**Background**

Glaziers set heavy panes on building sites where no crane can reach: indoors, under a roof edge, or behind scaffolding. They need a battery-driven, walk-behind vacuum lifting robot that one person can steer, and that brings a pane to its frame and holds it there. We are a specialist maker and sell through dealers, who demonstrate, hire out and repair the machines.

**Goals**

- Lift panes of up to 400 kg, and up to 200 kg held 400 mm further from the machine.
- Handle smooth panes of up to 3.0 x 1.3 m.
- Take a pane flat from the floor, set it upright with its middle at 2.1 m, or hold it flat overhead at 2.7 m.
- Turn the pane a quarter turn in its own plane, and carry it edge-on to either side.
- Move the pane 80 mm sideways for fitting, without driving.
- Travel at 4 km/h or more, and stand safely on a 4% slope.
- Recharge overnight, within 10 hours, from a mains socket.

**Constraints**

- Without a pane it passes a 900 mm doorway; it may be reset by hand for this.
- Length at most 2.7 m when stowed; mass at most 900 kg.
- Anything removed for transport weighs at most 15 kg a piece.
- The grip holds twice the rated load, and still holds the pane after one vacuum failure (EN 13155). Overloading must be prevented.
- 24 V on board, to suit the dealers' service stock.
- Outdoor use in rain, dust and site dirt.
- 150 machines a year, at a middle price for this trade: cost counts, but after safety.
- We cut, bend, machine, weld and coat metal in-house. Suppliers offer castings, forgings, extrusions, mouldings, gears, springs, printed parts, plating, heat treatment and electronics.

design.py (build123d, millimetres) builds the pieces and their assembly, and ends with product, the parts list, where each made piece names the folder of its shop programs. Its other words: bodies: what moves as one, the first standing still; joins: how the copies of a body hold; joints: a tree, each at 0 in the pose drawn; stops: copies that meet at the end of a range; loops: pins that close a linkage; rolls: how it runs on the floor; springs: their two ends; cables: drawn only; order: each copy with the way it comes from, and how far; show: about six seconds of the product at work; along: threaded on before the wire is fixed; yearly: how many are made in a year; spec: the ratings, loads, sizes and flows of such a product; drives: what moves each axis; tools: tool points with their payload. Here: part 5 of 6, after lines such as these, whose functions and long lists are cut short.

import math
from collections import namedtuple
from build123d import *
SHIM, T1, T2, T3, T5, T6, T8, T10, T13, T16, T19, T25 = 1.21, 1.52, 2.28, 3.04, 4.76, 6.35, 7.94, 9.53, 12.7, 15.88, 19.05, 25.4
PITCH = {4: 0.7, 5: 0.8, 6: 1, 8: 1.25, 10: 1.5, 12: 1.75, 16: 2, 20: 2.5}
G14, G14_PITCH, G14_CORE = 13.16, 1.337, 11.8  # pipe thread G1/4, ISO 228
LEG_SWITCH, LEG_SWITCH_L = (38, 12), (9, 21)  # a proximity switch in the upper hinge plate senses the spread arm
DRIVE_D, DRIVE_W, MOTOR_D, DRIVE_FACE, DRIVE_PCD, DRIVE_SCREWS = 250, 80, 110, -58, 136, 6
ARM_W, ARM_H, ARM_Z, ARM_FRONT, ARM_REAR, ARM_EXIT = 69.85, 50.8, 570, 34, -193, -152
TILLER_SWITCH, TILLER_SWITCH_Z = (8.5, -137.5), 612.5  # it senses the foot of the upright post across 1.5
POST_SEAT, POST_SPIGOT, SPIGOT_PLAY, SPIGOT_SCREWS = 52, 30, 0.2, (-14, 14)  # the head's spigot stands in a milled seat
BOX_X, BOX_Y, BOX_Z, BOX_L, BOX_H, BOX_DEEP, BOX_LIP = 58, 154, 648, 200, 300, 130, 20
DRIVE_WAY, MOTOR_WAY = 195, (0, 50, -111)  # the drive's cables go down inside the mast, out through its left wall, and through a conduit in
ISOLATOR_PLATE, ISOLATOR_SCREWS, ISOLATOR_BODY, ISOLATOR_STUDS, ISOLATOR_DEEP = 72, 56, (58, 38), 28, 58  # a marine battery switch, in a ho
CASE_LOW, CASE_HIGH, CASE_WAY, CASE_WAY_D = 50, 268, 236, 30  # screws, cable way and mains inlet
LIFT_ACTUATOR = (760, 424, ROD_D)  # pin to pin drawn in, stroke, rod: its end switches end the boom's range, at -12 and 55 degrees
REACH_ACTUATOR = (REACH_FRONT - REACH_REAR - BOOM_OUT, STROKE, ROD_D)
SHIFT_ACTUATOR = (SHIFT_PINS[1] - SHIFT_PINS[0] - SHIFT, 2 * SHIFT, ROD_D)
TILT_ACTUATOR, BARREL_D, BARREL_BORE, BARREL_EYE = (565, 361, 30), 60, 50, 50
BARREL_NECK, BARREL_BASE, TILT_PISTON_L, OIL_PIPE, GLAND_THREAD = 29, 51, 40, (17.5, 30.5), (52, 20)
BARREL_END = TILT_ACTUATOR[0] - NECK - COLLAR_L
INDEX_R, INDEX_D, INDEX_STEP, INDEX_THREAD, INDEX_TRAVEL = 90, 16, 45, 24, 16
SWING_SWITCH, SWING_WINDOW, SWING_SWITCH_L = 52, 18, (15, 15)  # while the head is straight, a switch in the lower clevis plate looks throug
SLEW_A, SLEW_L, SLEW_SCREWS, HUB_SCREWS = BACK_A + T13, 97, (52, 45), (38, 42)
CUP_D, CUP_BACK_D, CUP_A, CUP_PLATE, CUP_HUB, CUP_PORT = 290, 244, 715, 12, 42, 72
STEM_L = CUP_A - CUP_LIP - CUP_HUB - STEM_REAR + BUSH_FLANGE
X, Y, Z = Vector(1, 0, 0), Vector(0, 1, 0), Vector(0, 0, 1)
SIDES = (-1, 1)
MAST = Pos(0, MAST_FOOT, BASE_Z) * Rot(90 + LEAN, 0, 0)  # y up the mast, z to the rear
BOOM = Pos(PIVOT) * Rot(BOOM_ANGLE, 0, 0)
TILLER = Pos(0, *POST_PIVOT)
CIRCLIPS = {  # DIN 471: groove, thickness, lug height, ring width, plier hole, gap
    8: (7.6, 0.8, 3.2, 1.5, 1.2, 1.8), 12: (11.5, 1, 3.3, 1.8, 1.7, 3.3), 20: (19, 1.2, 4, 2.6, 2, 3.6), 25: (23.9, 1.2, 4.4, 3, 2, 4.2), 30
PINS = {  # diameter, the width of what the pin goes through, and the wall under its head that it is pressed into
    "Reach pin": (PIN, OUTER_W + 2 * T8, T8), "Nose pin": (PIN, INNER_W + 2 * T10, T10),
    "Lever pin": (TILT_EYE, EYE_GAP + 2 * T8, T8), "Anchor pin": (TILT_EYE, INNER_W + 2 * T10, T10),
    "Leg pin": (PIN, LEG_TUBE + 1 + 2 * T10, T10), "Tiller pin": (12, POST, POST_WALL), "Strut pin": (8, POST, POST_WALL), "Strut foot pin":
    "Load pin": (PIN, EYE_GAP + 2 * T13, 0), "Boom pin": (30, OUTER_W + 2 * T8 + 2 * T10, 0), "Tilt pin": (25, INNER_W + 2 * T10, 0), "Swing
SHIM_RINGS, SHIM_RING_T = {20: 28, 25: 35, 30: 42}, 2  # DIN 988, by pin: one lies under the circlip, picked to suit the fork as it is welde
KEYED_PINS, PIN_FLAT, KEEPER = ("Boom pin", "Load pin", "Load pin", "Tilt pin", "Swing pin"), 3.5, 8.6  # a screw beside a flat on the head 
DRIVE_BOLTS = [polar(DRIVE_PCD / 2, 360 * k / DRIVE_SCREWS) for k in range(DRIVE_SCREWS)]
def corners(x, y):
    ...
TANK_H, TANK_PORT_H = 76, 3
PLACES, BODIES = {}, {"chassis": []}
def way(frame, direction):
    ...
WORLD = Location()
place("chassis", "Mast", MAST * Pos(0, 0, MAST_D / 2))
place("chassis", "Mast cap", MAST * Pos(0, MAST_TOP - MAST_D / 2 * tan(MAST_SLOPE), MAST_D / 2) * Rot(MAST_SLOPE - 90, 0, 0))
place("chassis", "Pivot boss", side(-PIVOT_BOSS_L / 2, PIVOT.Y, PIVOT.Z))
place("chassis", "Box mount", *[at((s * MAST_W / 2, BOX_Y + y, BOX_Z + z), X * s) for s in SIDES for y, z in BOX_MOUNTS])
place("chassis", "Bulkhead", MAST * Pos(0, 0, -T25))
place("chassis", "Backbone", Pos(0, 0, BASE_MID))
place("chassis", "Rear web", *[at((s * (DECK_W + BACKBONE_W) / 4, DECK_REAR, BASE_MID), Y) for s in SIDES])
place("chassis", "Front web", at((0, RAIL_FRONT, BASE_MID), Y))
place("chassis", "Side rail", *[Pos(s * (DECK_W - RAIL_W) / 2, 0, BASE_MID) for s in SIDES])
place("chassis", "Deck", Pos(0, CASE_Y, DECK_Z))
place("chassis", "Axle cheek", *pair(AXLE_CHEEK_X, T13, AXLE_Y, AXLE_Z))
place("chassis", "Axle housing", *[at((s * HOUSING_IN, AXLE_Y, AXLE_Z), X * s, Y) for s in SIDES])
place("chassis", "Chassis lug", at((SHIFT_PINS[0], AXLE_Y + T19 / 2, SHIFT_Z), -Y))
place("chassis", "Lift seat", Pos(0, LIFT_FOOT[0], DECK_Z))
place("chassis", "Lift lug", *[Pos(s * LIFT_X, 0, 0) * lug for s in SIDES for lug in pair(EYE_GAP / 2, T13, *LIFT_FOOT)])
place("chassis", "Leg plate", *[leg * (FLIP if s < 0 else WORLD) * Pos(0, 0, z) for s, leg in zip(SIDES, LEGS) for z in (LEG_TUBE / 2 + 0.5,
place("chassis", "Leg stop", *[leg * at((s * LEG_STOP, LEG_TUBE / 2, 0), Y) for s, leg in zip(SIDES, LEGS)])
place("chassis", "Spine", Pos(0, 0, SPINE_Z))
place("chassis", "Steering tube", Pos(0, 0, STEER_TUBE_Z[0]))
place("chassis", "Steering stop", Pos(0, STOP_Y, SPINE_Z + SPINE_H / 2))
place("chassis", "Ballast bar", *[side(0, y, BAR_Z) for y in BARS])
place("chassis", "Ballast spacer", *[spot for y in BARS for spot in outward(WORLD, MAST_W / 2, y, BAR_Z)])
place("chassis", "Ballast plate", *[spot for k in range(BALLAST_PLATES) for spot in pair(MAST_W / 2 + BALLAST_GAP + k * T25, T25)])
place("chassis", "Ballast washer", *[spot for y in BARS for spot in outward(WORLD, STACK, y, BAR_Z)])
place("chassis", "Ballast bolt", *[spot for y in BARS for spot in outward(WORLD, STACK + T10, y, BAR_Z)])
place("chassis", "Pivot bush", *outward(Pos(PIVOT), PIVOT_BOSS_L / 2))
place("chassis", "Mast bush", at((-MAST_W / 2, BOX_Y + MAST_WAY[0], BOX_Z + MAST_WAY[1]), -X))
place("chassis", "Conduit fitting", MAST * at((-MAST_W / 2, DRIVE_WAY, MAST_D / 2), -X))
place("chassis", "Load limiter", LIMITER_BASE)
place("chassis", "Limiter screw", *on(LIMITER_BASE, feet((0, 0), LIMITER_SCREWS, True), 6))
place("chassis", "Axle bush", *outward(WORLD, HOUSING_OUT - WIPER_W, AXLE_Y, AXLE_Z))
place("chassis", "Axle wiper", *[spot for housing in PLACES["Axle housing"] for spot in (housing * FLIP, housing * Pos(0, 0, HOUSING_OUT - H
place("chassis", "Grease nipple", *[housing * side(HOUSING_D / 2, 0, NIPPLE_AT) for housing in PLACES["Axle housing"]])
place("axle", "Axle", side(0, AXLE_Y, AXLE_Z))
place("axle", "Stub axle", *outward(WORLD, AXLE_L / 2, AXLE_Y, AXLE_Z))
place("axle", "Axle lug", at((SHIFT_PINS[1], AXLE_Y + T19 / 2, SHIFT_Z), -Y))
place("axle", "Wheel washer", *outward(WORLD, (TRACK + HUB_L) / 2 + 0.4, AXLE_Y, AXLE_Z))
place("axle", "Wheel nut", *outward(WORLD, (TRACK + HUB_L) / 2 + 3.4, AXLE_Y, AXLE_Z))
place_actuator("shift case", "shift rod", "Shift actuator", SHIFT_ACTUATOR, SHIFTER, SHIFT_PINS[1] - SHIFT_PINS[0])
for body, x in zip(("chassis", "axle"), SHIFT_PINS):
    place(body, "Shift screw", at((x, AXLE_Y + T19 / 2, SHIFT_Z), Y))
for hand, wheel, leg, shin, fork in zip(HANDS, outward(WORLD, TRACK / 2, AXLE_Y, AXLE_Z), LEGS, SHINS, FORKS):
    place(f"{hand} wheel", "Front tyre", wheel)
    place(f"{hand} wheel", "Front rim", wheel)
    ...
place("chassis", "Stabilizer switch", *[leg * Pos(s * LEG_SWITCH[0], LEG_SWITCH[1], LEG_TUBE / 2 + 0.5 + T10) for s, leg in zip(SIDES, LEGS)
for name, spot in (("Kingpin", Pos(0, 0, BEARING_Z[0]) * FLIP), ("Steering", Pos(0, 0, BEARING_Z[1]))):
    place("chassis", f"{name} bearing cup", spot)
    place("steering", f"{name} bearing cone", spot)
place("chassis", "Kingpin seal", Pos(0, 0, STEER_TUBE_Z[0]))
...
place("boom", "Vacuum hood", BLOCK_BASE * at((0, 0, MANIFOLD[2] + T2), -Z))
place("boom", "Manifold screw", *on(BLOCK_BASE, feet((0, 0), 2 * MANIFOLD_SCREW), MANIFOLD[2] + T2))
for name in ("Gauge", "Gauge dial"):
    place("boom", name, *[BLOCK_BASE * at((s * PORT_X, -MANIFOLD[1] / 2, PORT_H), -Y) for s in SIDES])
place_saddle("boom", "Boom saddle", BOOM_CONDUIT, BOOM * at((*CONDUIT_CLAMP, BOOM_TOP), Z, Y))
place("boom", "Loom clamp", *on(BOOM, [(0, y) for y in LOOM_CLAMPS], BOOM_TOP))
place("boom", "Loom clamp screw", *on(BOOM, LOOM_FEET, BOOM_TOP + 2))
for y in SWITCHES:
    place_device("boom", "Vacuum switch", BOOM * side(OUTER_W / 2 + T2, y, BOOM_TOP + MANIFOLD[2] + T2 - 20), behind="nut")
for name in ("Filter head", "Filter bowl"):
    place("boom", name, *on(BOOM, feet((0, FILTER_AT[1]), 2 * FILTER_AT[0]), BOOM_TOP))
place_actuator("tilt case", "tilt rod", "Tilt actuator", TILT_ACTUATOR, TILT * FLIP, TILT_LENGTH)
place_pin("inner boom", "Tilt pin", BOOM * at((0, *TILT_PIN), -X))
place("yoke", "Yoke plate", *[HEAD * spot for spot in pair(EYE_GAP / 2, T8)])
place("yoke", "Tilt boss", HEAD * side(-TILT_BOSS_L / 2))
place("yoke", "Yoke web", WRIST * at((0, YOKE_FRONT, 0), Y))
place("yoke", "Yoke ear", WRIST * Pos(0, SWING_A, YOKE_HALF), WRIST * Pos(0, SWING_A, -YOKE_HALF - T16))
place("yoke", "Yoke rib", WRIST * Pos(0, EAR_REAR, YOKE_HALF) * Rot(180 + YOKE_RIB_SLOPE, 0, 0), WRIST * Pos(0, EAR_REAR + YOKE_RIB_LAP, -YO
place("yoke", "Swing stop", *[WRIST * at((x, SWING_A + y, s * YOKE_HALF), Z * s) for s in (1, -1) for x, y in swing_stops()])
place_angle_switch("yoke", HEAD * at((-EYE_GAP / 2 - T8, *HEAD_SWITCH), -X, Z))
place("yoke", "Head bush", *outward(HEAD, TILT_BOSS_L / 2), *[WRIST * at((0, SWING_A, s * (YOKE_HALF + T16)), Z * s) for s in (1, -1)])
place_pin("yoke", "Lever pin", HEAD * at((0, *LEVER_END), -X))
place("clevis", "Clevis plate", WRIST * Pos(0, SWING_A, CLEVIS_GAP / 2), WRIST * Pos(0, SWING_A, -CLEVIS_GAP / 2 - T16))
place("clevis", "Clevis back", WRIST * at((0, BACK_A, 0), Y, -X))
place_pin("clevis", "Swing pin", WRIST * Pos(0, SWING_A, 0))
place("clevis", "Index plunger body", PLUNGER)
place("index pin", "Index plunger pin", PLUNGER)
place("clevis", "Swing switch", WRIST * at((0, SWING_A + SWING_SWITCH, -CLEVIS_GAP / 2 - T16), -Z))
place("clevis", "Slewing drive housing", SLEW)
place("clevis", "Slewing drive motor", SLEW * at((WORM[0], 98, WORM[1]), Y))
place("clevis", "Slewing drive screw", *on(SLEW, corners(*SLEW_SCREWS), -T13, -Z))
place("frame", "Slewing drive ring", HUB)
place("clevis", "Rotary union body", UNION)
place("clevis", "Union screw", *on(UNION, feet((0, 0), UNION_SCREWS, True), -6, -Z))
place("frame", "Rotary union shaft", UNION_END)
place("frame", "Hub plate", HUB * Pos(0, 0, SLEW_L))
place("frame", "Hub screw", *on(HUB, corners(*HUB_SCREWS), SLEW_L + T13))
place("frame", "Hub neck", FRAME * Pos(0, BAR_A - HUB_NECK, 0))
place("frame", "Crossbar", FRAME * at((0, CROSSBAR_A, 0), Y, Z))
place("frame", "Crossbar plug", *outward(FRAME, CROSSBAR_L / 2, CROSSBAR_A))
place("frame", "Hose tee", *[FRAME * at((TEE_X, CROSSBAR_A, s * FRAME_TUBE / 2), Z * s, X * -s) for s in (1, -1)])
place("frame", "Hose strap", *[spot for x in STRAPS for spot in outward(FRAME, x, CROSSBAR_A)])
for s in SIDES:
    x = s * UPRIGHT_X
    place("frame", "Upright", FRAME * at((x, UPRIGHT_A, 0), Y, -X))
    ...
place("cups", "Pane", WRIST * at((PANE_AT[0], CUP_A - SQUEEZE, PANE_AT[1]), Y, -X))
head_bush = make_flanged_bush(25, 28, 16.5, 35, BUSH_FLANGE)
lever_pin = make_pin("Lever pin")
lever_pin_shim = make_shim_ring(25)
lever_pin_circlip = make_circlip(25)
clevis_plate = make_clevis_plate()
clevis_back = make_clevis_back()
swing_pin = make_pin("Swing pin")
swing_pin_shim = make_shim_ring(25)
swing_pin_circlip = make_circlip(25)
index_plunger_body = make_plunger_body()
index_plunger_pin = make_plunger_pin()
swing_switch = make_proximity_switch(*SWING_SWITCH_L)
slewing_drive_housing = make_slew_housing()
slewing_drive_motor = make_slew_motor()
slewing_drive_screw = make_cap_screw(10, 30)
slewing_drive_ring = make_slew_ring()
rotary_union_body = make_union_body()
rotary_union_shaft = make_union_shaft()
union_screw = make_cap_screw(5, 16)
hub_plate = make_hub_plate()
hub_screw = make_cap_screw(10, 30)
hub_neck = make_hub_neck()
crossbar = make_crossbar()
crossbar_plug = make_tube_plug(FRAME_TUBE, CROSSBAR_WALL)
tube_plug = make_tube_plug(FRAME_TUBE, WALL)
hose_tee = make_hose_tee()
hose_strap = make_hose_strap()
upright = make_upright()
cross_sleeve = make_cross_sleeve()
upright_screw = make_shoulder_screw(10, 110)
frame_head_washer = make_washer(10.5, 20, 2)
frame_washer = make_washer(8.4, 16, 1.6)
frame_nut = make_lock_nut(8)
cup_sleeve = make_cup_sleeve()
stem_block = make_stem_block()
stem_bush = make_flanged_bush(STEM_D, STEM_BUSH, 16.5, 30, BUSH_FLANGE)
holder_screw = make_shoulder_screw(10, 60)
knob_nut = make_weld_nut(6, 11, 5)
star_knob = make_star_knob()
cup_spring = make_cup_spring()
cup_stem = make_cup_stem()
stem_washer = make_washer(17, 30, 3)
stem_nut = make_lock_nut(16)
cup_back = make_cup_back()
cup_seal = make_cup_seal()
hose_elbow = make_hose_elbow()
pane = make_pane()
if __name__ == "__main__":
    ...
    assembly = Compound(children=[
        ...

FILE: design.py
        *[spot * head_bush for spot in PLACES["Head bush"]],  # Head bush
        PLACES["Lever pin"][0] * lever_pin,  # Lever pin-1
        PLACES["Lever pin shim"][0] * lever_pin_shim,  # Lever pin shim-1
        PLACES["Lever pin circlip"][0] * lever_pin_circlip,  # Lever pin circlip-1
        *[spot * clevis_plate for spot in PLACES["Clevis plate"]],  # Clevis plate
        PLACES["Clevis back"][0] * clevis_back,  # Clevis back-1
        PLACES["Swing pin"][0] * swing_pin,  # Swing pin-1
        PLACES["Swing pin shim"][0] * swing_pin_shim,  # Swing pin shim-1
        PLACES["Swing pin circlip"][0] * swing_pin_circlip,  # Swing pin circlip-1
        PLACES["Index plunger body"][0] * index_plunger_body,  # Index plunger body-1
        PLACES["Index plunger pin"][0] * index_plunger_pin,  # Index plunger pin-1
        PLACES["Swing switch"][0] * swing_switch,  # Swing switch-1
        PLACES["Slewing drive housing"][0] * slewing_drive_housing,  # Slewing drive housing-1
        PLACES["Slewing drive motor"][0] * slewing_drive_motor,  # Slewing drive motor-1
        *[spot * slewing_drive_screw for spot in PLACES["Slewing drive screw"]],  # Slewing drive screw
        PLACES["Slewing drive ring"][0] * slewing_drive_ring,  # Slewing drive ring-1
        PLACES["Rotary union body"][0] * rotary_union_body,  # Rotary union body-1
        PLACES["Rotary union shaft"][0] * rotary_union_shaft,  # Rotary union shaft-1
        *[spot * union_screw for spot in PLACES["Union screw"]],  # Union screw
        PLACES["Hub plate"][0] * hub_plate,  # Hub plate-1
        *[spot * hub_screw for spot in PLACES["Hub screw"]],  # Hub screw
        PLACES["Hub neck"][0] * hub_neck,  # Hub neck-1
        PLACES["Crossbar"][0] * crossbar,  # Crossbar-1
        *[spot * crossbar_plug for spot in PLACES["Crossbar plug"]],  # Crossbar plug
        *[spot * tube_plug for spot in PLACES["Tube plug"]],  # Tube plug
        *[spot * hose_tee for spot in PLACES["Hose tee"]],  # Hose tee
        *[spot * hose_strap for spot in PLACES["Hose strap"]],  # Hose strap
        *[spot * upright for spot in PLACES["Upright"]],  # Upright
        *[spot * cross_sleeve for spot in PLACES["Cross sleeve"]],  # Cross sleeve
        *[spot * upright_screw for spot in PLACES["Upright screw"]],  # Upright screw
        *[spot * frame_head_washer for spot in PLACES["Frame head washer"]],  # Frame head washer
        *[spot * frame_washer for spot in PLACES["Frame washer"]],  # Frame washer
        *[spot * frame_nut for spot in PLACES["Frame nut"]],  # Frame nut
        *[spot * cup_sleeve for spot in PLACES["Cup sleeve"]],  # Cup sleeve
        *[spot * stem_block for spot in PLACES["Stem block"]],  # Stem block
        *[spot * stem_bush for spot in PLACES["Stem bush"]],  # Stem bush
        *[spot * holder_screw for spot in PLACES["Holder screw"]],  # Holder screw
        *[spot * knob_nut for spot in PLACES["Knob nut"]],  # Knob nut
        *[spot * star_knob for spot in PLACES["Star knob"]],  # Star knob
        *[spot * cup_spring for spot in PLACES["Cup spring"]],  # Cup spring
        *[spot * cup_stem for spot in PLACES["Cup stem"]],  # Cup stem
        *[spot * stem_washer for spot in PLACES["Stem washer"]],  # Stem washer
        *[spot * stem_nut for spot in PLACES["Stem nut"]],  # Stem nut
        *[spot * cup_back for spot in PLACES["Cup back"]],  # Cup back
        *[spot * cup_seal for spot in PLACES["Cup seal"]],  # Cup seal
        *[spot * hose_elbow for spot in PLACES["Hose elbow"]],  # Hose elbow
        PLACES["Pane"][0] * pane,  # Pane-1
    ])


# ---------------------------------------------------------------- pieces
S235, S355, ACETAL = "mild steel S235", "structural steel S355", "acetal (POM)"
ORANGE, BLACK, ZINC = "#ee8f2c paint", "black paint", "zinc steel"
DRIVE_WHEEL = "horizontal drive wheel 250 x 80, dc motor 24 V 1200 W, gearbox 32:1 in oil, spring-applied brake 20 N m, 700 kg"
FRONT_WHEEL = "heavy-duty elastic solid rubber wheel 305 x 100, block tread, on a split rim with two ball bearings 6206, bore 30, 1000 kg"
SLEWING_DRIVE = "worm slewing drive 62:1, self-locking, hollow centre 50, tilting moment 1500 N m, with planetary gear motor 24 V 60 W, 50:1, and built-in reversing driver"
ROTARY_UNION = "rotary union for vacuum, two passages, 8 mm push-in ports"
TILLER_HEAD = "pallet truck tiller head 24 V with butterfly throttles, belly switch and horn"
CABLE_CHAIN = "cable chain 24 x 48 inside, pitch 46, R75, 24 links"
INDEX_PLUNGER = "index plunger M24x2, short thread, hardened pin 16, travel 16, with T-handle"
LOAD_LIMITER = "rated capacity limiter 24 V, two channels, PL d, IP67, with two-axis inclinometer, CAN, inputs for two load pins and two switches, and twelve PNP outputs"
LIFT_UNIT, REACH_UNIT, SHIFT_UNIT = (
    f"electric linear actuator 24 V {amps} A, {newtons} N, {speed} mm/s, stroke {size[1]}, with brake, built-in end switches and driver (soft start, current limit, {more})"
    for amps, newtons, speed, size, more in ((14, 16000, 9, LIFT_ACTUATOR, "parallel running"), (14, 16000, 9, REACH_ACTUATOR, "position on CAN"), (6, 4500, 8, SHIFT_ACTUATOR, "soft stop")))
TILT_UNIT = (f"electro-hydraulic linear actuator: cylinder {BARREL_BORE}/{TILT_ACTUATOR[2]} x {TILT_ACTUATOR[1]}, 36000 N at 185 bar, relief at 220 bar, 4.5 mm/s, "
             "with reversing gear pump 0.53 l/min, motor 24 V 14 A, driver, sealed 0.5 l tank and load-holding valves")


def thread(d, start, end, x=0, y=0, male=True, pitch=None):
    return {"male": male, "d": d, "pitch": pitch or PITCH[d], "from": [x, y, start], "to": [x, y, end]}


def gland_thread(end, male):
    return {"male": male, "d": GLAND_THREAD[0], "pitch": 1.5, "from": [0, end - GLAND_THREAD[1], 0], "to": [0, end, 0]}


def made(name, material, finish, **more):
    return {"folder": name.lower().replace(" ", "_"), "material": material, "finish": finish, **more}


def bought(name, material, finish, grams, *threads, **more):
    return {"bought": name, "material": material, "finish": finish, "grams": grams, **({"threads": list(threads)} if threads else {}), **more}


def circlip(d):
    groove, t, *_ = CIRCLIPS[d]
    grams = {8: 0.235, 12: 0.496, 20: 1.308, 25: 1.838, 30: 3.158}[d]
    return bought(f"shaft circlip DIN 471 {d} x {t}, groove {groove} x {t + 0.1:.1f}", "spring steel", "blackened spring steel", grams, **({"flexible": True} if t < 1 else {}))


def shim_ring(d):
    return bought(f"shim ring DIN 988 {d} x {SHIM_RINGS[d]} x {SHIM_RING_T}", "steel", "steel", {20: 4.7, 25: 7.4, 30: 10.6}[d])


BARREL = thread(22, -14, 0, pitch=1.5)
PIECES = {
    "Mast": made("Mast", S355, ORANGE),
    "Mast cap": made("Mast cap", S355, ORANGE),
    "Pivot boss": made("Pivot boss", S355, ORANGE),
    "Box mount": made("Box mount", S355, ORANGE),
    "Bulkhead": made("Bulkhead", S355, ORANGE),
    "Backbone": made("Backbone", S355, ORANGE),
    "Rear web": made("Rear web", S355, ORANGE),
    "Front web": made("Front web", S355, ORANGE),
    "Side rail": made("Side rail", S355, ORANGE),
    "Deck": made("Deck", S355, ORANGE),
    "Axle cheek": made("Axle cheek", S355, ORANGE),
    "Axle housing": made("Axle housing", S355, ORANGE),
    "Chassis lug": made("Chassis lug", S355, ORANGE),
    "Lift seat": made("Lift seat", S355, ORANGE),
    "Lift lug": made("Lift lug", S355, ORANGE),
    "Leg plate": made("Leg plate", S355, ORANGE),
    "Leg stop": made("Leg stop", S355, ORANGE),
    "Spine": made("Spine", S355, ORANGE),
    "Steering tube": made("Steering tube", S355, ORANGE),
    "Steering stop": made("Steering stop", S355, ORANGE),
    "Ballast bar": made("Ballast bar", S355, ORANGE),
    "Ballast spacer": {"bought": "ISO7089 M24"},
    "Ballast plate": made("Ballast plate", S235, ZINC),
    "Ballast washer": made("Ballast washer", S355, ZINC),
    "Ballast bolt": {"bought": "ISO4017 M12x35", "finish": ZINC},
    "Pivot bush": bought("flanged composite bush 30 x 34 x 26, flange 42, steel backed bronze", "steel strip with sintered bronze and PTFE lining", "bronze", 47),
    "Mast bush": bought("nylon snap bush for a 25 mm hole in an 8 mm wall, bore 22", "pa6", "black plastic", 1.6),
    "Screwed elbow": bought("swept screw-in conduit elbow M22x1.5, radius 26, for 22 mm conduit", "pa6", "black plastic", 24, thread(22, -10, 0, pitch=1.5)),
    "Axle bush": made("Axle bush", "phosphor bronze", "bronze"),
    "Axle wiper": bought("press-in rod wiper 2 x 2 3/8 x 1/4 inch, NBR", "rubber NBR", "black rubber", 6),
    "Grease nipple": bought("grease nipple M6, DIN 71412 A, straight", ZINC, ZINC, 3.1, thread(6, -5.5, 0)),
    "Axle": made("Axle", S355, "nickel"),
    "Stub axle": made("Stub axle", S355, "nickel"),
    "Axle lug": made("Axle lug", S355, "nickel"),
    "Wheel washer": {"bought": "ISO7089 M20"},
    "Wheel nut": {"bought": "ISO7040 M20"},
    "Shift actuator housing": bought(SHIFT_UNIT, "aluminium and steel", BLACK, 3900),
    "Shift actuator tube": bought(SHIFT_UNIT, "aluminium", "aluminium", 450),
    "Shift actuator collar": bought(SHIFT_UNIT, "pa6", "black plastic", 40),
    "Shift actuator rod": bought(SHIFT_UNIT, "stainless steel", "chrome", 1200),
    "Shift screw": bought("shoulder screw 20 x 40, M16, ISO 7379, 12.9", "alloy steel 12.9", "blackened steel", 198, thread(16, -22, -2)),
    "Front tyre": bought(FRONT_WHEEL, "rubber NR", "black rubber", 6000),
    "Front rim": bought(FRONT_WHEEL, "steel", BLACK, 3200),
    "Leg": made("Leg", S355, ORANGE),
    "Shin": made("Shin", S355, ORANGE),
    "Roller fork": made("Roller fork", S235, ORANGE),
    "Roller cheek": made("Roller cheek", S235, ORANGE),
    "Roller nut": bought("hexagon weld nut DIN 929 M12", "steel", ORANGE, 14, thread(12, 0, 10, male=False)),
    "Roller screw": bought("shoulder screw 16 x 50, M12, ISO 7379, 12.9", "alloy steel 12.9", "blackened steel", 124, thread(12, -18, -2)),
    "Roller": made("Roller", ACETAL, "#e8e2c4 plastic"),
    "Lock pin": bought("locking pin 12 x 80 with grip", "steel", "black plastic", 120),
    "Leg pin": made("Leg pin", "alloy steel 42CrMo4", ZINC),
    "Leg pin shim": shim_ring(20),
    "Leg pin circlip": circlip(20),
    "Stabilizer switch": bought("inductive proximity switch M8x1, 24 V, PNP, range 2, IP67", "brass", "nickel", 14, thread(8, -LEG_SWITCH_L[0], 0, pitch=1)),
    "Steering bearing cup": bought("taper roller bearing 32006, 30 x 55 x 17", "bearing steel 100Cr6", "ground steel", 56),
    "Steering bearing cone": bought("taper roller bearing 32006, 30 x 55 x 17", "bearing steel 100Cr6", "ground steel", 114),
    "Kingpin bearing cup": bought("taper roller bearing 32009, 45 x 75 x 20", "bearing steel 100Cr6", "ground steel", 100),
    "Kingpin bearing cone": bought("taper roller bearing 32009, 45 x 75 x 20", "bearing steel 100Cr6", "ground steel", 240),
    "Kingpin seal": bought("rotary shaft seal 55 x 75 x 8, type A, NBR", "rubber NBR", "black rubber", 20),
    "V-ring": bought("V-ring 65 A for a shaft of 63 to 68 mm, NBR", "rubber NBR", "black rubber", 6),
    "Fork top": made("Fork top", S355, "blackened steel"),
    "Fork side": made("Fork side", S355, "blackened steel"),
    "Steering shaft": made("Steering shaft", S355, "blackened steel"),
    "Drive motor": bought(DRIVE_WHEEL, "steel and cast iron", "#23241f paint", 17500, *[thread(8, DRIVE_FACE, DRIVE_FACE + 16, x, y, male=False) for x, y in DRIVE_BOLTS],
                          {"male": False, "d": 22, "pitch": 1.5, "from": list(MOTOR_WAY), "to": list(Vector(MOTOR_WAY) - Y * 16)}),
    "Drive brake": bought(DRIVE_WHEEL, "steel", "red paint", 1100),
    "Brake cover": bought(DRIVE_WHEEL, "steel", "dark grey paint", 400),
    "Drive tyre": bought(DRIVE_WHEEL, "polyurethane on cast iron", "dark grey rubber", 7000),
    "Drive screw": {"bought": "ISO4762 M8x30"},
    "Load limiter": bought(LOAD_LIMITER, "aluminium", "black paint", 450),
    "Limiter screw": {"bought": "ISO4762 M6x16"},
    "Steering key": bought("parallel key DIN 6885 A 8 x 7 x 40", "steel C45", "steel", 17),
    "Tiller hub": made("Tiller hub", S355, ORANGE),
    "Stop plate": made("Stop plate", S355, ORANGE),
    "Tiller arm": made("Tiller arm", S355, ORANGE),
    "Arm cap": made("Arm cap", S355, ORANGE),
    "Conduit fitting": bought("straight conduit fitting M22x1.5 for 22 mm conduit", "pa6", "black plastic", 14, BARREL),
    "Cable bush": bought("nylon snap bush for a 14 mm hole in a 5 mm wall, bore 11", "pa6", "black plastic", 0.6),
    "Tiller switch": bought("inductive proximity switch M8x1, 24 V, PNP, off when damped, range 4", "brass", "nickel", 14, thread(8, -30, ARM_Z + ARM_H / 2 - TILLER_SWITCH_Z, pitch=1)),
    "Tiller lug": made("Tiller lug", S355, ORANGE),
    "Steering washer": {"bought": "ISO7089 M20"},
    "Steering nut": {"bought": "ISO7040 M20"},
    "Tiller spacer": made("Tiller spacer", ACETAL, "black plastic"),
    "Tiller pin": made("Tiller pin", "alloy steel 42CrMo4", ZINC),
    "Tiller pin circlip": circlip(12),
    "Gas spring rod": bought("gas spring with eyes 8/18, stroke 25, length 145, 750 N", "steel", "chrome", 40),
    "Gas spring tube": bought("gas spring with eyes 8/18, stroke 25, length 145, 750 N", "steel", BLACK, 75),
    "Strut foot spacer": made("Strut foot spacer", ACETAL, "black plastic"),
    "Strut foot pin": made("Strut foot pin", "alloy steel 42CrMo4", ZINC),
    "Strut foot pin circlip": circlip(8),
    "Strut spacer": made("Strut spacer", ACETAL, "black plastic"),
    "Strut pin": made("Strut pin", "alloy steel 42CrMo4", ZINC),
    "Strut pin circlip": circlip(8),
    "Tiller post": made("Tiller post", S355, BLACK),
    "Post cover": made("Post cover", S235, BLACK),
    "Post cover screw": {"bought": "ISO7380 M4x6"},
    "Key switch": bought("on-off key switch for a 22 mm hole, 24 V 6 A", "pa6", "dark grey plastic", 36, BARREL),
    "Key switch block": bought("on-off key switch for a 22 mm hole, 24 V 6 A", "pa6", "grey plastic", 25, thread(22, 0, -13, male=False, pitch=1.5)),
    "Charge meter": bought("battery charge meter 24 V, 22 mm panel mount", "pa6", "dark grey plastic", 25, BARREL),
    "Charge meter block": bought("battery charge meter 24 V, 22 mm panel mount", "pa6", "grey plastic", 25, thread(22, 0, -13, male=False, pitch=1.5)),
    "Tiller head": bought(TILLER_HEAD, "PA6-GF30", "black plastic", 1700, *[{"male": False, "d": 6, "pitch": 1, "from": [s * x, y, -POST_SPIGOT / 2], "to": [s * (x - 12), y, -POST_SPIGOT / 2]}
                                                                          for x in [(POST_SEAT - SPIGOT_PLAY) / 2] for y in SPIGOT_SCREWS for s in SIDES]),
    "Belly pad": bought(TILLER_HEAD, "pa6", "#a8434c plastic", 70),
    "Horn bar": bought(TILLER_HEAD, "pa6", "#d9a63e plastic", 12),
    "Throttle": bought(TILLER_HEAD, "pa6", "#d9a63e plastic", 40),
    "Tiller head screw": {"bought": "ISO7380 M6x16"},
    "Sensor bracket": made("Sensor bracket", S235, ZINC),
    "Sensor bracket screw": {"bought": "ISO4762 M6x12"},

    "Steering sensor": bought("inductive proximity switch M8x1, 24 V, PNP, range 4", "brass", "nickel", 25, thread(8, -38, 0, pitch=1)),
    "Battery tray": made("Battery tray", S235, ZINC),
    "Tray screw": {"bought": "ISO4762 M8x12"},
    "Battery": bought("sealed lead-acid battery 12 V 100 Ah", "lead in ABS", "dark grey plastic", 30000),
    "Battery clamp": made("Battery clamp", S235, ZINC),
    "Tie washer": bought("large washer ISO 7093 M8 x 24", "steel", ZINC, 6),
    "Tie rod": {"bought": "ROD M8x245"},
    "Tie nut": {"bought": "ISO7040 M8"},
    "Charger": bought("battery charger 110-240 V to 24 V 15 A, sealed, with cord grip, cut-out, fused battery leads and drive inhibit contact", "aluminium", "aluminium", 1300),
    "Main fuse": bought("bolt-down fuses 100 A slow and 15 A, 32 V, in a covered two-way holder", "pa6", "black plastic", 90),
    "Charger screw": {"bought": "ISO7380 M4x6"},
    "Battery wall": made("Battery wall", S235, BLACK),
    "Battery wall screw": {"bought": "ISO7380 M5x8"},
    "Tray nut": {"bought": "CLINCH M5"},
    "Earth stud": {"bought": "STUD M5x12"},
    "Earth terminal": bought("crimp ring terminal 1.5 mm2, M5", "copper", "tin", 1.5),
    "Earth nut": {"bought": "ISO7040 M5"},
    "Battery grommet": bought("push-in rubber grommet for a 30 mm hole, 30 x 24, 2 mm panel", "rubber", "black rubber", 4.3),
    "Mains inlet": bought("mains inlet 250 V 10 A with fuse 6.3 A, 2 poles and earth, IP65, M30", "pa6", "black plastic", 35, thread(CASE_WAY_D, -12, 0, pitch=1.5)),
    "Mains inlet nut": bought("mains inlet 250 V 10 A with fuse 6.3 A, 2 poles and earth, IP65, M30", "pa6", "black plastic", 4, thread(CASE_WAY_D, 0, -6, male=False, pitch=1.5)),
    "Battery lid": made("Battery lid", S235, BLACK),
    "Lid screw": {"bought": "ISO7380 M5x8"},
    "Lid nut": {"bought": "CLINCH M5"},
    "Control box": made("Control box", S235, BLACK),
    "Pump box": made("Pump box", S235, BLACK),
    "Control box rear": made("Control box rear", S235, BLACK),
    "Control box front": made("Control box front", S235, BLACK),
    "Pump box rear": made("Pump box rear", S235, BLACK),
    "Pump box front": made("Pump box front", S235, BLACK),
    "Box screw": {"bought": "ISO4762 M8x16"},
    "Box grommet": bought("push-in rubber grommet for a 25 mm hole, 25 x 19, 2 mm panel", "rubber", "black rubber", 3.1),
    "Guard rail": made("Guard rail", "stainless steel 304", "stainless steel"),
    "Guard rail screw": {"bought": "ISO4762 M5x12"},
    "Joystick": bought("joystick switch 22 mm, two ways, spring return, 2 NO, 24 V 3 A, with boot and panel seal, IP65", "pa6", "black plastic", 45, BARREL),
    "Joystick block": bought("joystick switch 22 mm, two ways, spring return, 2 NO, 24 V 3 A, with boot and panel seal, IP65", "pa6", "grey plastic", 25, thread(22, 0, -13, male=False, pitch=1.5)),
    "Overload lamp": bought("panel indicator lamp 22 mm, LED, 24 V 0.5 W, red, IP65", "pa6", "#7a1c18 plastic", 10, BARREL),
    "Overload lamp block": bought("panel indicator lamp 22 mm, LED, 24 V 0.5 W, red, IP65", "pa6", "grey plastic", 12, thread(22, 0, -13, male=False, pitch=1.5)),
    "Stop button": bought("mushroom emergency stop for a 22 mm hole, latching, 2 NC, 24 V 6 A, IP65", "pa6", "red plastic", 28, BARREL),
    "Stop button block": bought("mushroom emergency stop for a 22 mm hole, latching, 2 NC, 24 V 6 A, IP65", "pa6", "grey plastic", 25, thread(22, 0, -13, male=False, pitch=1.5)),
    "Pendant socket": bought("flanged circular socket, 16 poles, M22, IP67", "zinc", "nickel", 45, BARREL),
    "Pendant socket nut": bought("flanged circular socket, 16 poles, M22, IP67", "brass", "nickel", 10, thread(22, 0, -6, male=False, pitch=1.5)),
    "Conduit elbow": bought("swept conduit elbow M32x1.5, radius 30, for 22 mm conduit, IP66", "pa6", "black plastic", 22, thread(32, -10, 0, pitch=1.5)),
    "Conduit elbow nut": bought("swept conduit elbow M32x1.5, radius 30, for 22 mm conduit, IP66", "brass", "nickel", 19, thread(32, 0, -6, male=False, pitch=1.5)),
    "Boom elbow": bought("swept conduit elbow M40x1.5, radius 30, for 28.5 mm conduit, IP66", "pa6", "black plastic", 32, thread(40, -10, 0, pitch=1.5)),
    "Boom elbow nut": bought("swept conduit elbow M40x1.5, radius 30, for 28.5 mm conduit, IP66", "brass", "nickel", 25, thread(40, 0, -6, male=False, pitch=1.5)),
    "Cable gland": bought("cable gland M22x1.5 with an insert for one or two cables of 4 to 8 mm, IP68", "pa6", "black plastic", 12, BARREL),
    "Cable gland nut": bought("cable gland M22x1.5 with an insert for one or two cables of 4 to 8 mm, IP68", "brass", "nickel", 10, thread(22, 0, -6, male=False, pitch=1.5)),
    "Conduit saddle": bought("conduit saddle 22 mm, two holes", "steel", ZINC, 9),
    "Boom saddle": bought("conduit saddle 28.5 mm, two holes", "steel", ZINC, 11),
    "Saddle screw": {"bought": "ISO7380 M4x6"},
    "Saddle nut": {"bought": "CLINCH M4"},
    "Board standoff": {"bought": "STANDOFF M4x18"},
    "Relay board": made("Relay board", "FR4", "green"),
    "Board screw": {"bought": "ISO7380 M4x8"},
    "Traction controller": bought("traction controller for a dc motor, 24 V 150 A, with inputs for key, interlock, drive inhibit, forward and reverse enable and full speed, and outputs for brake and contactor", "aluminium and ABS", "black plastic", 400),
    "Main contactor": bought("dc contactor 150 A, coil 24 V 6 W", "steel and PBT", "black plastic", 380),
    "Vacuum pump": bought("diaphragm vacuum pump 24 V 48 W, 30 l/min, -85 kPa, on rubber feet", "aluminium and steel", "aluminium", 1100),
    "Vacuum tank": bought("vacuum reservoir 0.2 l with feet, G1/4 and 8 mm push-in", "steel", BLACK, 380, thread(G14, TANK_H, TANK_H - 9, 0, -12, male=False, pitch=G14_PITCH)),
    "Check valve": bought("non-return valve G1/4 to 8 mm push-in", "brass", "nickel", 25, thread(G14, -7, 0, pitch=G14_PITCH)),
    "Foot screw": {"bought": "ISO7380 M4x8"},
    "Foot nut": {"bought": "CLINCH M4"},
    "Isolator": bought("battery isolator switch, two poles, 48 V 200 A, 300 A for 5 minutes, four M10 studs, panel hole 59, IP66", "pa6", "#7a1c18 plastic", 330),
    "Isolator screw": {"bought": "ISO7380 M4x12"},
    "Isolator nut": {"bought": "CLINCH M4"},
    "Vacuum alarm": bought("flashing buzzer 22 mm, 24 V 0.5 W, IP65", "pa6", "#7a1c18 plastic", 14, BARREL),
    "Vacuum alarm block": bought("flashing buzzer 22 mm, 24 V 0.5 W, IP65", "pa6", "grey plastic", 25, thread(22, 0, -13, male=False, pitch=1.5)),
    "Vacuum button": bought("flush push button for a 22 mm hole, 2 NO, 24 V 3 A, IP65", "pa6", "black plastic", 16, BARREL),
    "Vacuum button block": bought("flush push button for a 22 mm hole, 2 NO, 24 V 3 A, IP65", "pa6", "grey plastic", 25, thread(22, 0, -13, male=False, pitch=1.5)),
    "Box door": made("Box door", S235, BLACK),
    "Door gasket": made("Door gasket", "foam", "black foam"),
    "Door spacer": bought("round spacer M5 x 2, bore 5.3, outside 10, nylon", "pa6", "black plastic", 0.13),
    "Door screw": {"bought": "ISO7380 M5x10"},
    "Door nut": {"bought": "CLINCH M5"},
    "Outer boom": made("Outer boom", S355, ORANGE),
    "Boom cap": made("Boom cap", S355, ORANGE),
    "Mouth rib": made("Mouth rib", S355, ORANGE),
    "Boom cheek": made("Boom cheek", S355, ORANGE),
    "Pivot ring": made("Pivot ring", S355, ORANGE),
    "Lift boss": made("Lift boss", S355, ORANGE),
    "Lift bracket": made("Lift bracket", S235, ORANGE),
    "Lift gusset": made("Lift gusset", S355, ORANGE),
    "Chain tray": made("Chain tray", S235, ORANGE),
    "Boom pin": made("Boom pin", "alloy steel 42CrMo4", ZINC),
    "Boom pin shim": shim_ring(30),
    "Boom pin circlip": circlip(30),
    "Keeper screw": {"bought": "ISO4762 M6x8"},
    "Lift screw": bought("shoulder screw 20 x 50, M16, ISO 7379, 12.9", "alloy steel 12.9", "blackened steel", 222, thread(16, -22, -2)),
    "Lift actuator housing": bought(LIFT_UNIT, "aluminium and steel", BLACK, 3900),
    "Lift actuator tube": bought(LIFT_UNIT, "aluminium", "aluminium", 1200),
    "Lift actuator collar": bought(LIFT_UNIT, "pa6", "black plastic", 40),
    "Lift actuator rod": bought(LIFT_UNIT, "stainless steel", "chrome", 2900),
    "Load pin": bought("strain gauge load pin 20 x 68, 20 kN, two bridges, 4-20 mA, IP67, with keeper flat and circlip groove", "stainless steel", "stainless steel", 215),
    "Load pin shim": shim_ring(20),
    "Load pin circlip": circlip(20),
    "Pad shim": made("Pad shim", "stainless steel 304", "stainless steel"),
    "Side shim": made("Side shim", "stainless steel 304", "stainless steel"),
    "Mouth pad": made("Mouth pad", ACETAL, "#e8e2c4 plastic"),
    "Side mouth pad": made("Side mouth pad", ACETAL, "#e8e2c4 plastic"),
    "Pad insert": {"bought": "INSERT M5x5"},
    "Mouth pad screw": {"bought": "ISO7380 M5x10"},
    "Inner boom": made("Inner boom", S355, ORANGE),
    "Nose cap": made("Nose cap", S355, ORANGE),
    "Nose plate": made("Nose plate", S355, ORANGE),
    "Nose bridge": made("Nose bridge", S355, ORANGE),
    "Tail pad": made("Tail pad", ACETAL, "#e8e2c4 plastic"),
    "Side tail pad": made("Side tail pad", ACETAL, "#e8e2c4 plastic"),
    "Tail pad screw": {"bought": "ISO10642 M6x16"},
    "Reach actuator housing": bought(REACH_UNIT, "aluminium and steel", BLACK, 3900),
    "Reach actuator tube": bought(REACH_UNIT, "aluminium", "aluminium", 1400),
    "Reach actuator collar": bought(REACH_UNIT, "pa6", "black plastic", 40),
    "Reach actuator rod": bought(REACH_UNIT, "stainless steel", "chrome", 3100),
    "Reach spacer": made("Reach spacer", ACETAL, "black plastic"),
    "Reach pin": made("Reach pin", "alloy steel 42CrMo4", ZINC),
    "Reach pin shim": shim_ring(20),
    "Reach pin circlip": circlip(20),
    "Nose spacer": made("Nose spacer", ACETAL, "black plastic"),
    "Nose pin": made("Nose pin", "alloy steel 42CrMo4", ZINC),
    "Nose pin shim": shim_ring(20),
    "Nose pin circlip": circlip(20),
    "Anchor spacer": made("Anchor spacer", ACETAL, "black plastic"),
    "Anchor pin": made("Anchor pin", "alloy steel 42CrMo4", ZINC),
    "Anchor pin shim": shim_ring(25),
    "Anchor pin circlip": circlip(25),
    "Angle switch": bought("inclination sensor 24 V, two channels, CAN in and out, IP67", "PBT", "black plastic", 20),
    "Angle switch screw": {"bought": "ISO7380 M4x6"},
    "Junction box": bought("CAN junction box 24 V with one switch input, IP67", "PBT", "#5a6fb5 plastic", 110),
    "Junction box screw": {"bought": "ISO7380 M4x8"},
    "Chain end": bought(CABLE_CHAIN, "pa6", "black plastic", 22),
    "Chain link": bought(CABLE_CHAIN, "pa6", "black plastic", 24),
    "Chain run": bought(CABLE_CHAIN, "pa6", "black plastic", 260),
    "Chain screw": {"bought": "ISO7380 M5x8"},
    "Chain bracket": made("Chain bracket", S355, ORANGE),
    "Manifold": made("Manifold", "aluminium 6061-T6", "aluminium"),
    "Release valve": bought("3/2 latching solenoid vacuum valve G1/4, two coils 24 V 3 W with leads of their own, stays as it is without power", "aluminium", "black plastic", 120, thread(G14, -9, 0, pitch=G14_PITCH)),
    "Vacuum hood": made("Vacuum hood", S235, BLACK),
    "Manifold screw": {"bought": "ISO4762 M5x55"},
    "Gauge": bought("back-entry vacuum gauge 50, -1 to 0 bar, G1/4, steel case", "stainless steel", "chrome", 90, thread(G14, -12, 0, pitch=G14_PITCH)),
    "Gauge dial": bought("back-entry vacuum gauge 50, -1 to 0 bar, G1/4, steel case", "aluminium", "white paint", 3),
    "Loom clamp": bought("flat cable saddle 51 x 9, two holes", "pa6", "black plastic", 4),
    "Loom clamp screw": {"bought": "ISO7380 M4x6"},
    "Vacuum switch": bought("digital vacuum switch 24 V, two PNP outputs (pump -68 to -75 kPa, safe at -65 kPa), 4 mm push-in, bulkhead M10x1", "PBT", "#e8e2c4 plastic", 45, thread(10, -6, 0, pitch=1)),
    "Vacuum switch nut": bought("digital vacuum switch 24 V, two PNP outputs (pump -68 to -75 kPa, safe at -65 kPa), 4 mm push-in, bulkhead M10x1", "brass", "nickel", 2, thread(10, -2.6, 0, male=False, pitch=1)),
    "Filter head": bought("vacuum filter with clear bowl, 8 mm push-in, M5 stud", "PP", "black plastic", 35, thread(5, -6, 0)),
    "Filter bowl": bought("vacuum filter with clear bowl, 8 mm push-in, M5 stud", "PC", "#e6e6e0 plastic", 20),
    "Tilt actuator housing": bought(TILT_UNIT, "steel", BLACK, 6400),
    "Tilt actuator tube": bought(TILT_UNIT, "steel", "grey paint", 3500, gland_thread(BARREL_END, False)),
    "Tilt actuator collar": bought(TILT_UNIT, "steel", BLACK, 580, gland_thread(0, True)),
    "Tilt actuator rod": bought(TILT_UNIT, "steel, hard chromed", "chrome", 3600),
    "Tilt pin": made("Tilt pin", "alloy steel 42CrMo4", ZINC),
    "Tilt pin shim": shim_ring(25),
    "Tilt pin circlip": circlip(25),
    "Yoke plate": made("Yoke plate", S355, ORANGE),
    "Tilt boss": made("Tilt boss", S355, ORANGE),
    "Yoke web": made("Yoke web", S355, ORANGE),
    "Yoke ear": made("Yoke ear", S355, ORANGE),
    "Yoke rib": made("Yoke rib", S355, ORANGE),
    "Swing stop": {"bought": "ISO2338 16x32"},
    "Head bush": bought("flanged composite bush 25 x 28 x 16.5, flange 35, steel backed bronze", "steel strip with sintered bronze and PTFE lining", "bronze", 20),
    "Lever pin": made("Lever pin", "alloy steel 42CrMo4", ZINC),
    "Lever pin shim": shim_ring(25),
    "Lever pin circlip": circlip(25),
    "Clevis plate": made("Clevis plate", S355, ORANGE),
    "Clevis back": made("Clevis back", S355, ORANGE),
    "Swing pin": made("Swing pin", "alloy steel 42CrMo4", ZINC),
    "Swing pin shim": shim_ring(25),
    "Swing pin circlip": circlip(25),
    "Index plunger body": bought(INDEX_PLUNGER, "steel", ZINC, 115, thread(INDEX_THREAD, -T16, 0, pitch=2)),
    "Index plunger pin": bought(INDEX_PLUNGER, "hardened steel", "black plastic", 160),
    "Swing switch": bought("inductive proximity switch M8x1, 24 V, PNP, off when damped, range 4, IP67", "brass", "nickel", 14, thread(8, -SWING_SWITCH_L[0], 0, pitch=1)),
    "Slewing drive housing": bought(SLEWING_DRIVE, "ductile iron", BLACK, 7500, *[thread(10, 0, 22, x, y, male=False) for x, y in corners(*SLEW_SCREWS)]),
    "Slewing drive motor": bought(SLEWING_DRIVE, "steel", "dark grey paint", 2300),
    "Slewing drive screw": {"bought": "ISO4762 M10x30"},
    "Slewing drive ring": bought(SLEWING_DRIVE, "steel", BLACK, 3800, *[thread(10, SLEW_L, SLEW_L - 22, x, y, male=False) for x, y in corners(*HUB_SCREWS)]),
    "Rotary union body": bought(ROTARY_UNION, "aluminium", "aluminium", 480),
    "Rotary union shaft": bought(ROTARY_UNION, "stainless steel", "stainless steel", 480),
    "Union screw": {"bought": "ISO4762 M5x16"},
    "Hub plate": made("Hub plate", S355, ZINC),
    "Hub screw": {"bought": "ISO4762 M10x30"},
    "Hub neck": made("Hub neck", S355, ZINC),
    "Crossbar": made("Crossbar", S355, ZINC),
    "Tube plug": bought("ribbed tube plug for 2 inch square tube", "LDPE", "light grey plastic", 12),
    "Hose tee": bought("push-in tee for 8 mm tube, with M4 fixing stud", "PBT", "black plastic", 16, thread(4, -5, 0)),
    "Hose strap": bought("hook-and-loop strap 20 wide", "webbing", "#33508f plastic", 4, flexible=True),
    "Upright": made("Upright", S355, ZINC),
    "Cross sleeve": made("Cross sleeve", S355, ZINC),
    "Upright screw": bought("shoulder screw 10 x 110, M8, ISO 7379, 12.9", "alloy steel 12.9", "blackened steel", 83, thread(8, -13, -2)),
    "Frame head washer": {"bought": "ISO7089 M10"},
    "Frame washer": {"bought": "ISO7089 M8"},
    "Frame nut": {"bought": "ISO7040 M8"},
    "Cup sleeve": made("Cup sleeve", S355, "dark grey paint"),
    "Stem block": made("Stem block", S355, "dark grey paint"),
    "Stem bush": bought("flanged composite bush 20 x 23 x 16.5, flange 30, steel backed bronze", "steel strip with sintered bronze and PTFE lining", "bronze", 16),
    "Holder screw": bought("shoulder screw 10 x 60, M8, ISO 7379, 12.9", "alloy steel 12.9", "blackened steel", 52, thread(8, -13, -2)),
    "Knob nut": bought("hexagon weld nut DIN 929 M6", "steel", "dark grey paint", 3, thread(6, 0, 5, male=False)),
    "Star knob": bought("seven-lobe clamping knob 32 with M6 x 12 stud", "pa6", "black plastic", 16, thread(6, 0, 12)),
    "Cup spring": made("Cup spring", "stainless steel 304", "stainless steel"),
    "Cup stem": made("Cup stem", "alloy steel 42CrMo4", "nickel", threads=[thread(16, -27, -5.5), thread(16, STEM_L + 3, STEM_L + 24)]),
    "Stem washer": {"bought": "ISO7089 M16"},
    "Stem nut": {"bought": "ISO7040 M16"},
    "Cup back": made("Cup back", "aluminium A356", "polished aluminium", threads=[thread(16, CUP_HUB, CUP_HUB - 28, male=False)]),
    "Cup seal": made("Cup seal", "rubber EPDM", "black rubber"),
    "Hose elbow": bought("push-in elbow G1/4, 8 mm tube", "brass", "nickel", 22, thread(G14, -7, 0, pitch=G14_PITCH)),
    "Crossbar plug": bought("ribbed tube plug for 2 inch square tube with a 3/16 inch wall", "LDPE", "light grey plastic", 12),
    "Pane": {"bought": "dark glass pane 3000 x 1300 x 8", "material": "glass", "finish": "#55524f paint", "grams": 78000, "prop": True},
}


# ---------------------------------------------------------------- joins
def each(name):
    """All copies of a piece, or the one copy that is named."""
    return [f"{name}-{k + 1}" for k in range(len(PLACES[name]))] if name in PLACES else [name]


def spot_of(copy):
    name, _, number = copy.rpartition("-")
    return PLACES[name][int(number) - 1]


def on_side(name, s):
    return [copy for copy in each(name) if s * spot_of(copy).position.X > 0]


def join(how, *pairs):
    """Joins the copies of the first piece of each pair to those of the second, shared out evenly."""
    return [[a, each(b)[k * len(each(b)) // len(each(name))], how] for name, b in pairs for k, a in enumerate(each(name))]


BOXES = tuple(zip(("Control box", "Pump box"), SIDES))
MOUTH_PADS = each("Mouth pad") + each("Side mouth pad")
JOINS = [
    *join("weld",  # MAG fillet welds
          ("Mast cap", "Mast"), ("Pivot boss", "Mast"), ("Box mount", "Mast"), ("Bulkhead", "Mast"), ("Backbone", "Bulkhead"), ("Rear web", "Backbone"), ("Front web", "Backbone"),
          ("Side rail", "Rear web"), ("Side rail", "Front web"), ("Side rail", "Deck"), ("Backbone", "Deck"), ("Front web", "Deck"), ("Axle cheek", "Front web"), ("Axle housing", "Axle cheek"),
          ("Chassis lug", "Axle housing-1"), ("Lift seat", "Backbone"), ("Lift lug", "Lift seat"), ("Leg plate-1", "Deck"), ("Leg plate-2", "Side rail-1"), ("Leg plate-3", "Deck"), ("Leg plate-4", "Side rail-2"),
          ("Leg stop-1", "Leg plate-1"), ("Leg stop-1", "Leg plate-2"), ("Leg stop-2", "Leg plate-3"), ("Leg stop-2", "Leg plate-4"),
          ("Spine", "Mast"), ("Steering tube", "Spine"), ("Steering stop", "Spine"), ("Ballast bar", "Spine"),
          ("Stub axle", "Axle"), ("Axle lug", "Axle"), ("Shin", "Leg"), ("Roller fork", "Shin"), ("Roller cheek", "Roller fork"), ("Roller nut", "Roller fork"), ("Fork side", "Fork top"), ("Steering shaft", "Fork top"),
          ("Stop plate", "Tiller hub"), ("Tiller arm", "Tiller hub"), ("Arm cap", "Tiller arm"), ("Tiller lug", "Tiller arm"),
          ("Boom cap", "Outer boom"), ("Mouth rib", "Outer boom"), ("Boom cheek", "Outer boom"), ("Pivot ring", "Boom cheek"), ("Lift boss", "Boom cheek"), ("Lift bracket", "Boom cheek"), ("Lift gusset", "Lift bracket"), ("Lift gusset", "Boom cheek"), ("Chain tray", "Outer boom"),
          ("Nose cap", "Inner boom"), ("Nose plate", "Inner boom"), ("Nose plate", "Nose bridge"), ("Chain bracket", "Nose plate-1"),
          ("Yoke plate", "Tilt boss"), ("Yoke plate", "Yoke web"), ("Yoke plate", "Yoke ear-1"), ("Yoke plate", "Yoke ear-2"),
          ("Yoke plate", "Yoke rib-1"), ("Yoke plate", "Yoke rib-2"), ("Yoke rib", "Yoke ear"), ("Clevis plate", "Clevis back"),
          ("Hub neck", "Hub plate"), ("Crossbar", "Hub neck"), ("Cross sleeve", "Upright"), ("Stem block", "Cup sleeve"), ("Knob nut", "Cup sleeve")),
    *join("weld", ("Tilt actuator tube", "Tilt actuator housing")),  # as it is bought
    *join("weld", *[(f"{box} {end}", box) for box, _ in BOXES for end in ("rear", "front")]),  # TIG, in one tight seam
    *join("press", ("Pivot bush", "Pivot boss"), ("Axle bush", "Axle housing"), ("Axle wiper", "Axle housing"), ("Stem bush", "Stem block"), ("Swing stop", "Yoke ear"),
          *[(name, "Steering tube") for name in ("Steering bearing cup", "Kingpin bearing cup", "Kingpin seal", "V-ring")],
          ("Head bush-1", "Tilt boss"), ("Head bush-2", "Tilt boss"), ("Head bush-3", "Yoke ear-1"), ("Head bush-4", "Yoke ear-2"),
          ("Crossbar plug", "Crossbar"), ("Tube plug", "Upright"),
          ("Leg pin-1", "Leg plate-1"), ("Leg pin-2", "Leg plate-3"), ("Reach pin", "Boom cheek-1"), ("Nose pin", "Nose plate-1"), ("Anchor pin", "Nose plate-1"),
          ("Lever pin", "Yoke plate-1"), ("Tiller pin", "Tiller post"), ("Strut pin", "Tiller post"), ("Strut foot pin", "Tiller lug-1"),
          ("Tray nut", "Battery tray"), ("Earth stud-1", "Battery wall-1"), ("Earth stud-2", "Battery wall-2"), ("Earth stud-3", "Battery lid"), ("Saddle nut", "Control box rear"), ("Isolator nut", "Pump box"), ("Board standoff", "Control box")),
    *[[copy, f"Battery wall-{1 + (spot_of(copy).position.X > 0)}", "press"] for copy in each("Lid nut")],
    *[[copy, f"{box}-1", "press"] for box, s in BOXES for name in ("Door nut", "Foot nut") for copy in on_side(name, s)],
    *[[copy, MOUTH_PADS[k // 2], "press"] for k, copy in enumerate(each("Pad insert"))],  # knurled, and sunk in hot

    *join("snap", *[(f"{name} circlip", name) for name in PINS], ("Cable bush", "Tiller arm"), ("Mast bush", "Mast")),
    *join("tie", ("Hose strap", "Crossbar")),
    *join("glue", ("Cup seal", "Cup back"), ("Door gasket", "Box door"))]  # with rubber cement
# Screws, stems and sensors that have no lock nut go in with medium thread locker, pipe threads with sealant.
# The boxes' grommets are stopped with sealing compound once their cables are in


# ---------------------------------------------------------------- order of assembly
def put(name, direction=Z, travel=60, frame=None):
    """Each copy in a step of its own; the direction is the copy's own, or that of the frame."""
    return [{"put": [copy], "from": way(frame or spot_of(copy), direction), "travel": travel} for copy in each(name)]


def put_wide(name, travel=60):
    """Each copy from the side of the robot that it lies on."""
    return [{"put": [copy], "from": [math.copysign(1, spot_of(copy).position.X), 0, 0], "travel": travel} for copy in each(name)]


def unit(names, direction, travel, frame=WORLD):
    return [{"put": [copy for name in names for copy in each(name)], "from": way(frame, direction), "travel": travel}]


def actuator(name, k=1):
    return [f"{name} actuator {part}-{k}" for part in ("housing", "tube", "collar", "rod")]


def group(name, steps, direction, travel, frame=WORLD):
    return [{"group": name, "steps": steps}, {"put": ["@" + name], "from": way(frame, direction), "travel": travel}]


def pin(name, k=1):
    """A load pin's shim comes from the front, between the two actuators."""
    d, grip, _ = PINS[name]
    shim = put(f"{name} shim-{k}", travel=10) if d in SHIM_RINGS else []
    if name == "Load pin":
        shim = [{"put": shim[0]["put"], "path": [way(spot_of(f"{name} shim-{k}"), Z * 20), [0, 600, 200]]}]
    screw = put(f"Keeper screw-{KEYED_PINS.index(name) + k}", travel=12) if name in KEYED_PINS else []
    return put(f"{name}-{k}", travel=grip + 12) + shim + put(f"{name} circlip-{k}", travel=6) + screw


def device(name, behind="block"):
    return put(name, travel=20) + put(f"{name} {behind}", -Z, 14)


def put_in_box(name, direction):
    """Each copy comes in through the box's open side, clear of the lips."""
    return [{"put": [copy], "path": [way(spot, direction * 14), [0, 0, math.copysign(26, BOX_Z - spot.position.Z)], [math.copysign(BOX_DEEP, spot.position.X), 0, 0]]}
            for copy in each(name) for spot in [spot_of(copy)]]


def boxed_device(name, behind="block"):
    return put(name, travel=20) + put_in_box(f"{name} {behind}", -Z)


def clinched(s, *names):
    """What is clinched into a sheet on that side of the robot; studs and standoffs go in from behind."""
    return steps(*[put_in_box(copy, Z) if name in ("Door nut", "Isolator nut") else put(copy, Z, 4) if "nut" in name else put(copy, -Z, 20) for name in names for copy in on_side(name, s)])


def steps(*lists):
    return [step for some in lists for step in some]


ORDER = steps(
    # the chassis is welded, coated and bushed
    put("Mast"), put("Mast cap"), put("Pivot boss", travel=100), put("Box mount"), put("Bulkhead", -Z), put("Backbone", Y), put_wide("Rear web"), put("Front web"), put_wide("Side rail"),
    put("Deck"), put("Axle cheek", X), put("Axle housing", travel=90), put("Chassis lug", Y), put("Lift seat"), put("Lift lug", Y), put("Leg plate", X), put("Leg stop"),
    put("Spine", -Y), put("Steering tube", -Z, 200), put("Steering stop"), put("Ballast bar", travel=320),
    put("Pivot bush"), put("Mast bush", travel=15), put("Conduit fitting-1", travel=20), put("Load limiter"), put("Limiter screw", travel=20),
    put("Axle bush", travel=70), put("Axle wiper", travel=15), put("Grease nipple", travel=10),
    put("Steering bearing cup", travel=25), unit(["Kingpin bearing cup", "Kingpin bearing cone"], -Z, 40), put("Kingpin seal", -Z, 15), put("V-ring", travel=15),
    # front axle, side shift and wheels
    group("axle", put("Axle") + put("Stub axle") + put("Axle lug", Y), X, 650), unit(actuator("Shift"), Y, 80), put("Shift screw", travel=70),
    *[unit([f"Front tyre-{k}", f"Front rim-{k}"], X * s, 130) for k, s in ((1, -1), (2, 1))], put("Wheel washer"), put("Wheel nut"),
    # stabilizers
    *[group(f"{hand} stabilizer", steps(put(f"Roller fork-{k}"), put(f"Roller nut-{k}"), put(f"Roller cheek-{k}"), put(f"Shin-{k}", Y), put(f"Leg-{k}", Y), put(f"Roller-{k}", -Y, 90), put(f"Roller screw-{k}", travel=75)), X * s, 110)
      + pin("Leg pin", k) + put(f"Stabilizer switch-{k}", travel=15) + put(f"Lock pin-{k}", travel=90) for hand, k, s in (("left", 1, -1), ("right", 2, 1))],
    # steering and tiller
    group("drive", steps(put("Fork top"), put("Steering shaft"), put("Fork side", -Y),
                         unit(["Drive motor", "Drive tyre", "Drive brake", "Brake cover"], X, 220), put("Drive screw", travel=110), put("Conduit fitting-2", travel=20)), -Z, 350),
    put("Steering bearing cone", travel=170), put("Steering key", travel=10),
    group("tiller", steps(put("Tiller hub"), put("Stop plate", -Z), put("Tiller arm"), put("Arm cap"), put("Tiller lug", Y), put("Screwed elbow", travel=20), put("Cable bush"), put("Tiller switch", travel=25),
                          unit(["Gas spring tube", "Gas spring rod"], Z, 60), put("Strut foot spacer", -Y, 60, WORLD), pin("Strut foot pin"), put("Tiller spacer"),
                          put("Tiller post", Y, 200), pin("Tiller pin"), put("Strut spacer", Z, 160, TILLER), pin("Strut pin")), Z, 150),
    put("Steering washer", travel=35), put("Steering nut", travel=35), put("Sensor bracket", Y, 20), [{"put": [copy], "path": [way(MAST, Z * 60), [0, 0, 400]]} for copy in each("Sensor bracket screw")], put("Steering sensor", travel=45),
    device("Key switch"), device("Charge meter"), put("Post cover"), put("Post cover screw", travel=10),
    unit(["Tiller head", "Belly pad", "Horn bar", "Throttle"], Z, 40, TILLER), put("Tiller head screw", travel=15),
    # ballast
    put("Ballast spacer", travel=220), put_wide("Ballast plate", 220), put("Ballast washer"), put("Ballast bolt"),
    # boom
    group("boom", steps(
        put("Outer boom"), put("Boom cap"), put("Mouth rib", Y, 100, BOOM), put_wide("Boom cheek"), put("Pivot ring"), put("Lift boss"), put_wide("Lift gusset"), put_wide("Lift bracket"), put("Chain tray", -X),
        group("inner boom", steps(put("Inner boom"), put("Nose cap"), put("Nose plate-1", -Z), put("Nose bridge", X), put("Nose plate-2"), put("Chain bracket", -X),
                                  put("Pad shim", travel=10)[2:], put("Side shim", travel=10)[2:], put("Tail pad", travel=10), put("Side tail pad", travel=10), put("Tail pad screw", travel=20)), Y, 600, BOOM),
        *[group(f"mouth pad {k}", put(pad) + put("Pad insert", travel=8)[2 * k - 2 : 2 * k], Y, 90, BOOM) for k, pad in enumerate(MOUTH_PADS, 1)],
        put("Pad shim", X, 90)[:2], put("Side shim", X, 90)[:2], put("Mouth pad screw", travel=15),
        put("Loom clamp"), put("Loom clamp screw", travel=10), put("Angle switch-1"), put("Angle switch screw", travel=10)[:2],
        unit(actuator("Reach"), Z, 150, BOOM), put("Reach spacer", Z, 150, BOOM), pin("Reach pin"), put("Nose spacer", Z, 60, BOOM), pin("Nose pin"),
        put("Boom saddle-3"), put("Saddle screw", travel=10)[8:], put("Manifold"), put("Release valve", travel=12), group("hood", steps(put("Vacuum hood"), device("Vacuum switch", "nut")), Z, 60, BOOM), put("Manifold screw"),
        *[unit([f"Gauge-{k}", f"Gauge dial-{k}"], -Y, 20, BOOM) + unit([f"Filter head-{k}", f"Filter bowl-{k}"], Z, 20, BOOM) for k in (1, 2)],
        group("cable chain", [{"put": [copy], "in_place": "opened"} for name in ("Chain end", "Chain link", "Chain run") for copy in each(name)], -X, 80), put("Chain screw", travel=40)), Z, 200, BOOM),
    pin("Boom pin"),
    *[unit(actuator("Lift", k), Y, 60, WORLD) + pin("Load pin", k) + put(f"Lift screw-{k}", travel=80) for k in (1, 2)],
    # batteries
    group("tray", put("Battery tray") + put("Tray nut", travel=4), Z, 200), put("Tray screw", travel=150), put("Battery", travel=120), put("Tie rod", travel=240), put("Battery clamp"), put("Tie washer"), put("Tie nut"), put("Charger"), put("Main fuse"), put("Charger screw"),
    *[group(f"wall {k}", put(f"Battery wall-{k}") + clinched(s, "Lid nut", "Earth stud") + put(f"Earth terminal-{k}", travel=12) + put(f"Earth nut-{k}", travel=12), Z, 300) + put("Battery grommet", X, 40, WORLD) * (k == 1) for k, s in enumerate(SIDES, 1)],
    put("Battery wall screw", travel=10), put("Mains inlet", travel=20), [{"put": ["Mains inlet nut-1"], "path": [[0, -14, 0], [0, 0, 100]]}],
    group("lid", put("Battery lid") + put("Earth stud-3", -Z, 20) + put("Earth terminal-3", travel=12) + put("Earth nut-3", travel=12), Z, 60), put("Lid screw", travel=10),
    # boxes
    *[group(box, put(box) + put(f"{box} rear", -Y, 20, WORLD) + put(f"{box} front", Y, 20, WORLD) + clinched(s, "Door nut", "Foot nut", "Saddle nut", "Isolator nut", "Board standoff"), X * s, 60)
      for box, s in BOXES], put("Box screw", travel=BOX_DEEP), put_in_box("Box grommet", Z), put("Guard rail"), put("Guard rail screw", travel=40),
    *[boxed_device(name, "nut") for name in ("Boom elbow", "Conduit elbow")], put("Boom saddle")[:2], put("Conduit saddle"), put("Saddle screw", travel=10)[:8],
    boxed_device("Overload lamp"), boxed_device("Vacuum alarm"), put("Isolator", travel=ISOLATOR_DEEP + 2), put("Isolator screw", travel=15),
    *[put(name, travel=BOX_DEEP) for name in ("Relay board", "Board screw", "Traction controller", "Main contactor", "Vacuum pump")], put("Foot screw", travel=BOX_DEEP)[:8],
